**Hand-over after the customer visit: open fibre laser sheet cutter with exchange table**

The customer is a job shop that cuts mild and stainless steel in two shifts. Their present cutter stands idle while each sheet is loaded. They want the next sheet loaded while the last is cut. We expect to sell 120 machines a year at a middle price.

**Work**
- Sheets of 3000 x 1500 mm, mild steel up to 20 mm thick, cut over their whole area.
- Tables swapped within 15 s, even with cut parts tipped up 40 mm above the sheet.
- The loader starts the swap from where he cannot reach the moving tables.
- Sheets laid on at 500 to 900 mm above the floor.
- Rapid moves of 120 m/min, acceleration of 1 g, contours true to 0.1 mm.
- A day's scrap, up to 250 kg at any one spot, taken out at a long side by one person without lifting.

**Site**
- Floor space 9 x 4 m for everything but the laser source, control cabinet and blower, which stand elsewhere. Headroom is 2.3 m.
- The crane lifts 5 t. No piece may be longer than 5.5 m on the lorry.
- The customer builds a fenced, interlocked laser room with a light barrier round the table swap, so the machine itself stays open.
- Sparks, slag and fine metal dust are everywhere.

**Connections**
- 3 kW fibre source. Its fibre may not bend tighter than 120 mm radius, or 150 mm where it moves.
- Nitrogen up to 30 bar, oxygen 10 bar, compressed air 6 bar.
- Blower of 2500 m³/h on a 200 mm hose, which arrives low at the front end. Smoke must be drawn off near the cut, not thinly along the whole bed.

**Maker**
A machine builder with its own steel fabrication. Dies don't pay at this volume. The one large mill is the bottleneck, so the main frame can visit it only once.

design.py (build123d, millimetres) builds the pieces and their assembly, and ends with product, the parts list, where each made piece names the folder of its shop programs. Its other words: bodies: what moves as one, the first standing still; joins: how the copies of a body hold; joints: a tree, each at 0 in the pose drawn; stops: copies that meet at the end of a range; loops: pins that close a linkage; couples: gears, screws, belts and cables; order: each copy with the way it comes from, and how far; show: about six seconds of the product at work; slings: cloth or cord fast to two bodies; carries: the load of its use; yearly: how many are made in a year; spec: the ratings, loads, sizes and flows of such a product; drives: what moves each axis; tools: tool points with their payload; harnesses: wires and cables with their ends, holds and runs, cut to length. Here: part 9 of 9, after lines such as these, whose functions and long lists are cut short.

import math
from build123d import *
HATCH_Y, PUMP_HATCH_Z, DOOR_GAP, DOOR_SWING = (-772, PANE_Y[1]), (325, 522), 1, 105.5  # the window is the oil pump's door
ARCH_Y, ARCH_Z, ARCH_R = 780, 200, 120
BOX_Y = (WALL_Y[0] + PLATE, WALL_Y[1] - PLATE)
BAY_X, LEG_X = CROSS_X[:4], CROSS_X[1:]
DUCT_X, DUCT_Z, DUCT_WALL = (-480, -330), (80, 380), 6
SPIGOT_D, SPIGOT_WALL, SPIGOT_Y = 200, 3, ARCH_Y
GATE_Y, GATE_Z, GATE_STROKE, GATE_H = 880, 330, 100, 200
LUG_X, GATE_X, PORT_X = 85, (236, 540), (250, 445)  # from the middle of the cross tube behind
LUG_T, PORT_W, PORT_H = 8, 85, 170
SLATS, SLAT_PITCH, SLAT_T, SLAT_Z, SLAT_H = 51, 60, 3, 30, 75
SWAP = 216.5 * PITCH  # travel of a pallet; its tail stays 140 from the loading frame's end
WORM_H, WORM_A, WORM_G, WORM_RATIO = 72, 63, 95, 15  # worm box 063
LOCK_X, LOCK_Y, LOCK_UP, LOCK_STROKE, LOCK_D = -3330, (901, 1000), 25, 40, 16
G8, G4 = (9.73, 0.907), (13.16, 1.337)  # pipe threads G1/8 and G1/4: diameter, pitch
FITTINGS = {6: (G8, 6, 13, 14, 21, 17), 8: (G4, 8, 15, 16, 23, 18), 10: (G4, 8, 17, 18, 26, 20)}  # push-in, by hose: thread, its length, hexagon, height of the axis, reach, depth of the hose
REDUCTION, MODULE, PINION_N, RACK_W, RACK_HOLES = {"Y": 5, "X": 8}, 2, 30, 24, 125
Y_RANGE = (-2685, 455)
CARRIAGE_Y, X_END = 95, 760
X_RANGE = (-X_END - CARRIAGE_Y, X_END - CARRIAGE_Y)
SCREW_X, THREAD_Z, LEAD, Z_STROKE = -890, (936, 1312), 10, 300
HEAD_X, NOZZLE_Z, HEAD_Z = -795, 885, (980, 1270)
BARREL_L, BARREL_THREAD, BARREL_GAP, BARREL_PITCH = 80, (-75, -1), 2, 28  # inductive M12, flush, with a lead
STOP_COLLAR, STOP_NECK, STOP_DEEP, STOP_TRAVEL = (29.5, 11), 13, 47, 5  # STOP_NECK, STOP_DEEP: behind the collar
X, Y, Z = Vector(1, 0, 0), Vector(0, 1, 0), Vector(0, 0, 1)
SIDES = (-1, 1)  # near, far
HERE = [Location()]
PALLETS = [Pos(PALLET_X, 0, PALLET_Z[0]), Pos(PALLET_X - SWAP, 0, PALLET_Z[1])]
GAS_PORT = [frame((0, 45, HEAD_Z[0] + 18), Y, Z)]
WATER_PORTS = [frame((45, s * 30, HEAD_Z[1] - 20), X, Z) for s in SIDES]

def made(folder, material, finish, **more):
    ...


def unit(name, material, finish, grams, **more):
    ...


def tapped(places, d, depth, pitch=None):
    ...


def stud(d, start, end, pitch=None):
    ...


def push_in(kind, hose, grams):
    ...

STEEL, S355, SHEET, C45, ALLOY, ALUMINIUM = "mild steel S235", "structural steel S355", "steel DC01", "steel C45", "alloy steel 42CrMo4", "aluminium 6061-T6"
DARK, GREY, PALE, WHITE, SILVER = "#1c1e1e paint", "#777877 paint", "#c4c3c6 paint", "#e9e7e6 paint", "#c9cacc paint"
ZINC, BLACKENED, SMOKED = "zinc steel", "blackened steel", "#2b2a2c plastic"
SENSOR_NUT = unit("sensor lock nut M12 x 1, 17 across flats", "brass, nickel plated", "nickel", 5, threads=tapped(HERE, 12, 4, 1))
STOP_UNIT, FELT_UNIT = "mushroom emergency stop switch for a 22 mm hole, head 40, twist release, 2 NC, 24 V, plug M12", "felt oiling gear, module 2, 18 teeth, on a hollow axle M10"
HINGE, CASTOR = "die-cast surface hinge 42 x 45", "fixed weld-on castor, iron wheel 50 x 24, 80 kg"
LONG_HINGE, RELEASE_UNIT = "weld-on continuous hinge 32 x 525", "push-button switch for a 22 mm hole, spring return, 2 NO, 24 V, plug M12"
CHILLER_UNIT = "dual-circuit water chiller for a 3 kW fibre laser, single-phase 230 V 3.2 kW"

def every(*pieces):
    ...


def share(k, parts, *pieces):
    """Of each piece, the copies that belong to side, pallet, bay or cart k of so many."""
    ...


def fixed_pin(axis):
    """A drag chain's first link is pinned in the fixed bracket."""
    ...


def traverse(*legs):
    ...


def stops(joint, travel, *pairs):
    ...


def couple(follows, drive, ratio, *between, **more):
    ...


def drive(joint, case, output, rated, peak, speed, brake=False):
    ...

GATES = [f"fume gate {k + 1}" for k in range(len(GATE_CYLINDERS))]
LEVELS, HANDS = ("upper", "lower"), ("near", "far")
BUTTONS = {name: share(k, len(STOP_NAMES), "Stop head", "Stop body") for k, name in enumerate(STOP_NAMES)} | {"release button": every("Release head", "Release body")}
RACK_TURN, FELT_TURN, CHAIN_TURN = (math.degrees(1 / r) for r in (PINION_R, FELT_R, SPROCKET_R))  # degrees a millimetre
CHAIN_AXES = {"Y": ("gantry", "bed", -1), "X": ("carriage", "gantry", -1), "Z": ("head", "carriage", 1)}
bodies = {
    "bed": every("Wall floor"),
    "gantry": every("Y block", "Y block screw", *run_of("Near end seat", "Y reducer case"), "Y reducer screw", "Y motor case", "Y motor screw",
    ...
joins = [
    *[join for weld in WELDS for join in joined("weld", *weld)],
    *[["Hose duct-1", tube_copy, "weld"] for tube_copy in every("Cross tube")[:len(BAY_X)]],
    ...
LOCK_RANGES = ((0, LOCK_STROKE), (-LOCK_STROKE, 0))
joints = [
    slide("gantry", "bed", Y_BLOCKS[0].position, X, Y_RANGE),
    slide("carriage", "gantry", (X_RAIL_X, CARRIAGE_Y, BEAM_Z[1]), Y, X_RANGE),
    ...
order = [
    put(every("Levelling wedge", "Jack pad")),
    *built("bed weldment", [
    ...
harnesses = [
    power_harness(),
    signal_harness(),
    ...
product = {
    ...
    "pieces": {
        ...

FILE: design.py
        "Gas elbow": unit("compression elbow G1/4 with sleeve, 10 mm hose, 100 bar, cleaned for oxygen", "brass", "brass", 70, threads=stud(G4[0], 0, -FITTINGS[10][1], G4[1])),
        "Water elbow": push_in("elbow G1/4", 8, 22),
        "Head screw": {"bought": "ISO4762 M6x25"},
        "Hood": made("hood", SHEET, WHITE),
        "Hood side": made("hood_side", SHEET, WHITE),
        "Hood side screw": {"bought": "TAPPING 4.2x9.5"},
        "Hood back": made("hood_back", SHEET, WHITE),
        "Chain shelf": made("chain_shelf", STEEL, WHITE),
        "Shelf screw": {"bought": "ISO7380 M4x10"},
        "Fibre lug": made("fibre_lug", STEEL, WHITE),
        "Interlock lug": made("interlock_lug", STEEL, WHITE),
        "Door interlock": unit("inductive safety sensor M12 x 80, flush, 4 mm, pulsed output, 24 V, with lead", "brass, nickel plated", "nickel", 36, threads=stud(12, *BARREL_THREAD, 1)),
        "Interlock nut": SENSOR_NUT,
        "Hood screw": {"bought": "ISO7380 M6x12"},
        "Hood door": made("hood_door", SHEET, WHITE),
        "Door cap": made("door_cap", SHEET, WHITE),
        "Door pane": unit("laser protection window 126 x 403 x 6, OD 6 at 1030 to 1100 nm, EN 60825-4", "pc", SMOKED, 365),
        "Hinge leaf": unit(HINGE, "zinc", "chrome", 35),
        "Door leaf": unit(HINGE, "zinc", "chrome", 35),
        "Hinge screw": {"bought": "TAPPING 3.5x9.5"},
        "Door screw": {"bought": "TAPPING 3.5x9.5"},
        "Door catch": unit("magnetic catch 58 x 16, 10 kg", "plastic and neodymium", "black plastic", 25),
        "Catch screw": {"bought": "TAPPING 3.5x9.5"},
        "Side panel": made("side_panel", SHEET, GREY),
        "Side skirt": made("side_skirt", SHEET, PALE),
        "Far front cover": made("far_front_cover", SHEET, GREY),
        "Front panel": made("front_panel", SHEET, GREY),
        "Pump box": made("pump_box", SHEET, GREY),
        "Pump box roof": made("pump_box_roof", SHEET, GREY),
        "Front rim": made("front_rim", SHEET, PALE),
        "Front lid": made("front_lid", SHEET, PALE),
        "Front skirt": made("front_skirt", SHEET, PALE),
        "Corner skirt": made("corner_skirt", SHEET, PALE),
        "Window frame": made("window_frame", SHEET, GREY),
        "Front pane": made("front_pane", "acrylic", SMOKED),
        "Service hinge leaf": unit(LONG_HINGE, "steel", GREY, 125),
        "Service door leaf": unit(LONG_HINGE, "steel", GREY, 95),
        "Service door catch": unit("magnetic catch, pot 20 x 30, 4 kg", "steel and ferrite", ZINC, 60),
        "Stop body": unit(STOP_UNIT, "pa6", "yellow plastic", 32, threads=stud(22, -STOP_NECK, -1.5, 1.5)),
        "Stop head": unit(STOP_UNIT, "pa6", "red plastic", 18),
        "Stop nut": unit(STOP_UNIT, "pa6", "grey plastic", 2, threads=tapped(HERE, 22, 6, 1.5)),
        "Release foot": made("release_foot", STEEL, GREY),
        "Release post": made("release_post", SHEET, GREY),
        "Release body": unit(RELEASE_UNIT, "pa6", "black plastic", 25, threads=stud(22, -STOP_NECK, -0.5, 1.5)),
        "Release head": unit(RELEASE_UNIT, "pa6", "blue plastic", 4),
        "Release nut": unit(RELEASE_UNIT, "pa6", "grey plastic", 2, threads=tapped(HERE, 22, 6, 1.5)),
        "Near rear cover": made("near_rear_cover", SHEET, GREY),
        "Far rear cover": made("far_rear_cover", SHEET, GREY),
        "Rear cover back": made("rear_cover_back", SHEET, GREY),
        "Cladding screw": {"bought": "ISO7380 M6x12", "finish": ZINC},
        "Front seam screw": {"bought": "TAPPING 4.2x9.5"},
        "Cart tray": made("cart_tray", SHEET, DARK),
        "Cart handle": made("cart_handle", STEEL, DARK),
        "Castor fork": unit(CASTOR, STEEL, DARK, 105),
        "Castor wheel": unit(CASTOR, "cast iron", "grey steel", 260),
        "Chiller cabinet": unit(CHILLER_UNIT, "steel", WHITE, 72200),
        "Chiller fan guard": unit(CHILLER_UNIT, "steel", "chrome", 900),
        "Chiller fan": unit(CHILLER_UNIT, "steel", PALE, 3000),
        "Chiller switch": unit(CHILLER_UNIT, "plastic", "#b03028 plastic", 60),
    },
    "bodies": bodies,
    "joins": joins,
    "joints": joints,
    "loops": [fixed_pin(axis) for axis in CHAIN_AXES],
    "stops": [
        *stops("gantry", Y_RANGE, ["Bellows link-1", "Y buffer-1"], ["Bellows link-2", "Y buffer-2"]),
        *stops("carriage", X_RANGE, ["Carriage plate-1", "X buffer-1"], ["Carriage plate-1", "X buffer-2"]),
        *stops("head", (-Z_STROKE, 0), ["Ball nut-1", "Lower bumper-1"], ["Ball nut-1", "Upper bumper-1"]),
        *stops("upper pallet", (-SWAP, 0), ["Pallet end-4", "Pallet buffer-3"], ["Pallet end-2", "Pallet buffer-1"]),
        *stops("hood door", (0, 180), ["Hood door-1", "Door catch-1"], ["Door leaf-1", "Hinge leaf-1"]),
        *stops("service door", (0, DOOR_SWING), ["Window frame-1", "Service door catch-1"], ["Window frame-1", "Front panel-1"]),
        *[stop for name, pair in BUTTONS.items() for stop in stops(name, (0, STOP_TRAVEL), pair)],
        *[stop for k, level in enumerate(LEVELS) for stop in stops(f"{level} lock", LOCK_RANGES[k], share(k, 2, "Lock cylinder rod", "Lock cylinder"))],
        *[stop for k, gate in enumerate(GATES) for stop in stops(gate, (0, GATE_STROKE), share(k, len(GATES), "Gate cylinder rod", "Gate cylinder"))],
    ],
    "couples": [
        *[couple(f"{hand} Y pinion", "gantry", -s * RACK_TURN, f"Y pinion-{n}", f"Y rack-{n}") for n, (s, hand) in enumerate(zip(SIDES, HANDS), 1)],
        *[couple(f"{hand} Y rotor", f"{hand} Y pinion", REDUCTION["Y"], f"Y reducer hub-{n}", f"Y reducer shaft-{n}", unit=True) for n, hand in enumerate(HANDS, 1)],
        couple("X pinion", "carriage", RACK_TURN, "X pinion-1", "X rack-1"),
        couple("X rotor", "X pinion", REDUCTION["X"], "X reducer hub-1", "X reducer shaft-1", unit=True),
        *[couple(f"{hand} Y oil gear", "gantry", -s * FELT_TURN, f"Y oil gear-{n}", f"Y rack-{n}") for n, (s, hand) in enumerate(zip(SIDES, HANDS), 1)],
        couple("X oil gear", "carriage", FELT_TURN, "X oil gear-1", "X rack-1"),
        couple("Z screw", "head", -360 / LEAD, "Ball screw-1", "Ball nut-1", unit=True),
        couple("chain shaft", "upper pallet", CHAIN_TURN, "Drive sprocket-1", "Chain dog-1", belt="Roller chain-1"),
        couple("lower pallet", "chain shaft", -1 / CHAIN_TURN, "Chain dog-3", "Drive sprocket-1", belt="Roller chain-1"),
        *[couple(f"{hand} idler", "chain shaft", 1, f"Idler sprocket-{n}", f"Drive sprocket-{n}", belt=f"Roller chain-{n}") for n, hand in enumerate(HANDS, 1)],
        couple("worm", "chain shaft", WORM_RATIO, "Worm box worm-1", "Worm box wheel-1", unit=True),
    ],
    "slings": [  # the cloth bellows fold between the bodies that they are screwed to
        *[[copy, "bed", "gantry"] for copy in every("Rear Y bellows", "Front Y bellows")],
        *[[copy, "gantry", "carriage"] for copy in every("Near X bellows", "Far X bellows")],
    ],
    "drives": [  # soft limits brake X, Y and Z before their ends; the switches and buffers guard homing and jogging, at 200 mm/s
        drive("gantry", "Y motor case-1", "Y motor shaft-1", 2650, 6650, 2333),  # 8.3 N m, peak 20.8, 5:1, pinions of 60, 3714 rpm; two servos in step give this, of which one is named
        drive("carriage", "X motor case-1", "X motor shaft-1", 810, 2430, 2333),  # 3.18 N m, 8:1, pinion of 60, 5941 rpm; the load is 4.3 times the rotor's inertia
        drive("head", "Z motor case-1", "Z motor shaft-1", 715, 2150, 500, brake=True),  # 1.27 N m, lead 10
        drive("upper pallet", "Pallet motor case-1", "Pallet motor shaft-1", 2100, 4200, 570, brake=True),  # 10 N m, worm 15:1, 19 teeth
        *[drive(f"{level} lock", *share(k, 2, "Lock cylinder", "Lock cylinder rod"), 415, 480, 200) for k, level in enumerate(LEVELS)],  # bore 32 at 6 bar
        *[drive(gate, *share(k, len(GATES), "Gate cylinder", "Gate cylinder rod"), 415, 480, 300) for k, gate in enumerate(GATES)],
    ],
    "tools": [
        {"on": "Nozzle-1", "at": [HEAD_X, CARRIAGE_Y, NOZZLE_Z], "payload_kg": 0},
        *[{"on": share(k, 2, "Slat")[SLATS // 2], "at": tuple(place.position + (SLAT_Z + SLAT_H) * Z), "payload_kg": 900} for k, place in enumerate(PALLETS)],
    ],
    "carries": [{"on": share(k, 2, "Slat"), "newtons": 8830} for k in range(2)],  # a sheet 3000 x 1500 x 25
    "order": order,
    "harnesses": harnesses,
    "show": [
        *traverse(({"head": -85, "fume gate 1": GATE_STROKE, "fume gate 5": GATE_STROKE}, 0.6),
                  ({"carriage": -400}, 0.5),
                  ({"gantry": -1600}, 1.2),
                  ({"carriage": 400}, 0.9),
                  ({"gantry": 0, "carriage": 0}, 1.2),
                  ({"head": 0, "upper lock": LOCK_STROKE, "fume gate 1": 0, "fume gate 5": 0}, 0.6)),
        {"move": {"upper pallet": -SWAP}, "seconds": 10},
        {"move": {"lower lock": -LOCK_STROKE}, "seconds": 0.4},
    ],
    "spec": {
        "size": [7855, None, 2014],
        "grams": 4500000,
        "volts": 380,
        "watts": 20000,  # with the laser source and the chiller
        "flows": [
            {"of": "air", "in": [BAY_X[0] + PORT_X[0] + PORT_W / 2, BOX_Y[0], GATE_Z], "out": [DUCT_X[1] + 200, SPIGOT_Y, ARCH_Z], "bore": 80},  # fume, from a port to the spigot
            {"of": "nitrogen", "bar": 30, "in": [HEAD_X, CARRIAGE_Y + 28, GAS_PORT[0].position.Z], "out": [HEAD_X, CARRIAGE_Y, NOZZLE_Z + 1], "bore": 1.5},
            {"of": "coolant", "bar": 3, **{mouth: tuple(port.position - 14 * X + (HEAD_X, CARRIAGE_Y, 0)) for mouth, port in zip(("in", "out"), WATER_PORTS)}, "bore": 3},
        ],
        "mates": [["Far rail pad-1", "rail bed 30"], ["Beam-1", "rail bed 25"], ["Z base-1", "rail bed 20"], ["Far end seat-1", "square block 30 table"],
                  ["Y mesh plate-1", "planetary square 115 mount"], ["X mesh plate-1", "planetary square 90 mount"], ["Nut housing-1", "nut housing 16"],
                  ["Z base-1", "BK 12 base"], ["Z motor plate-1", "servo 60 input"], ["Bearing pad-1", "UCP 205 frame"], ["Far front cover-1", "22 hole"]],
    },
}
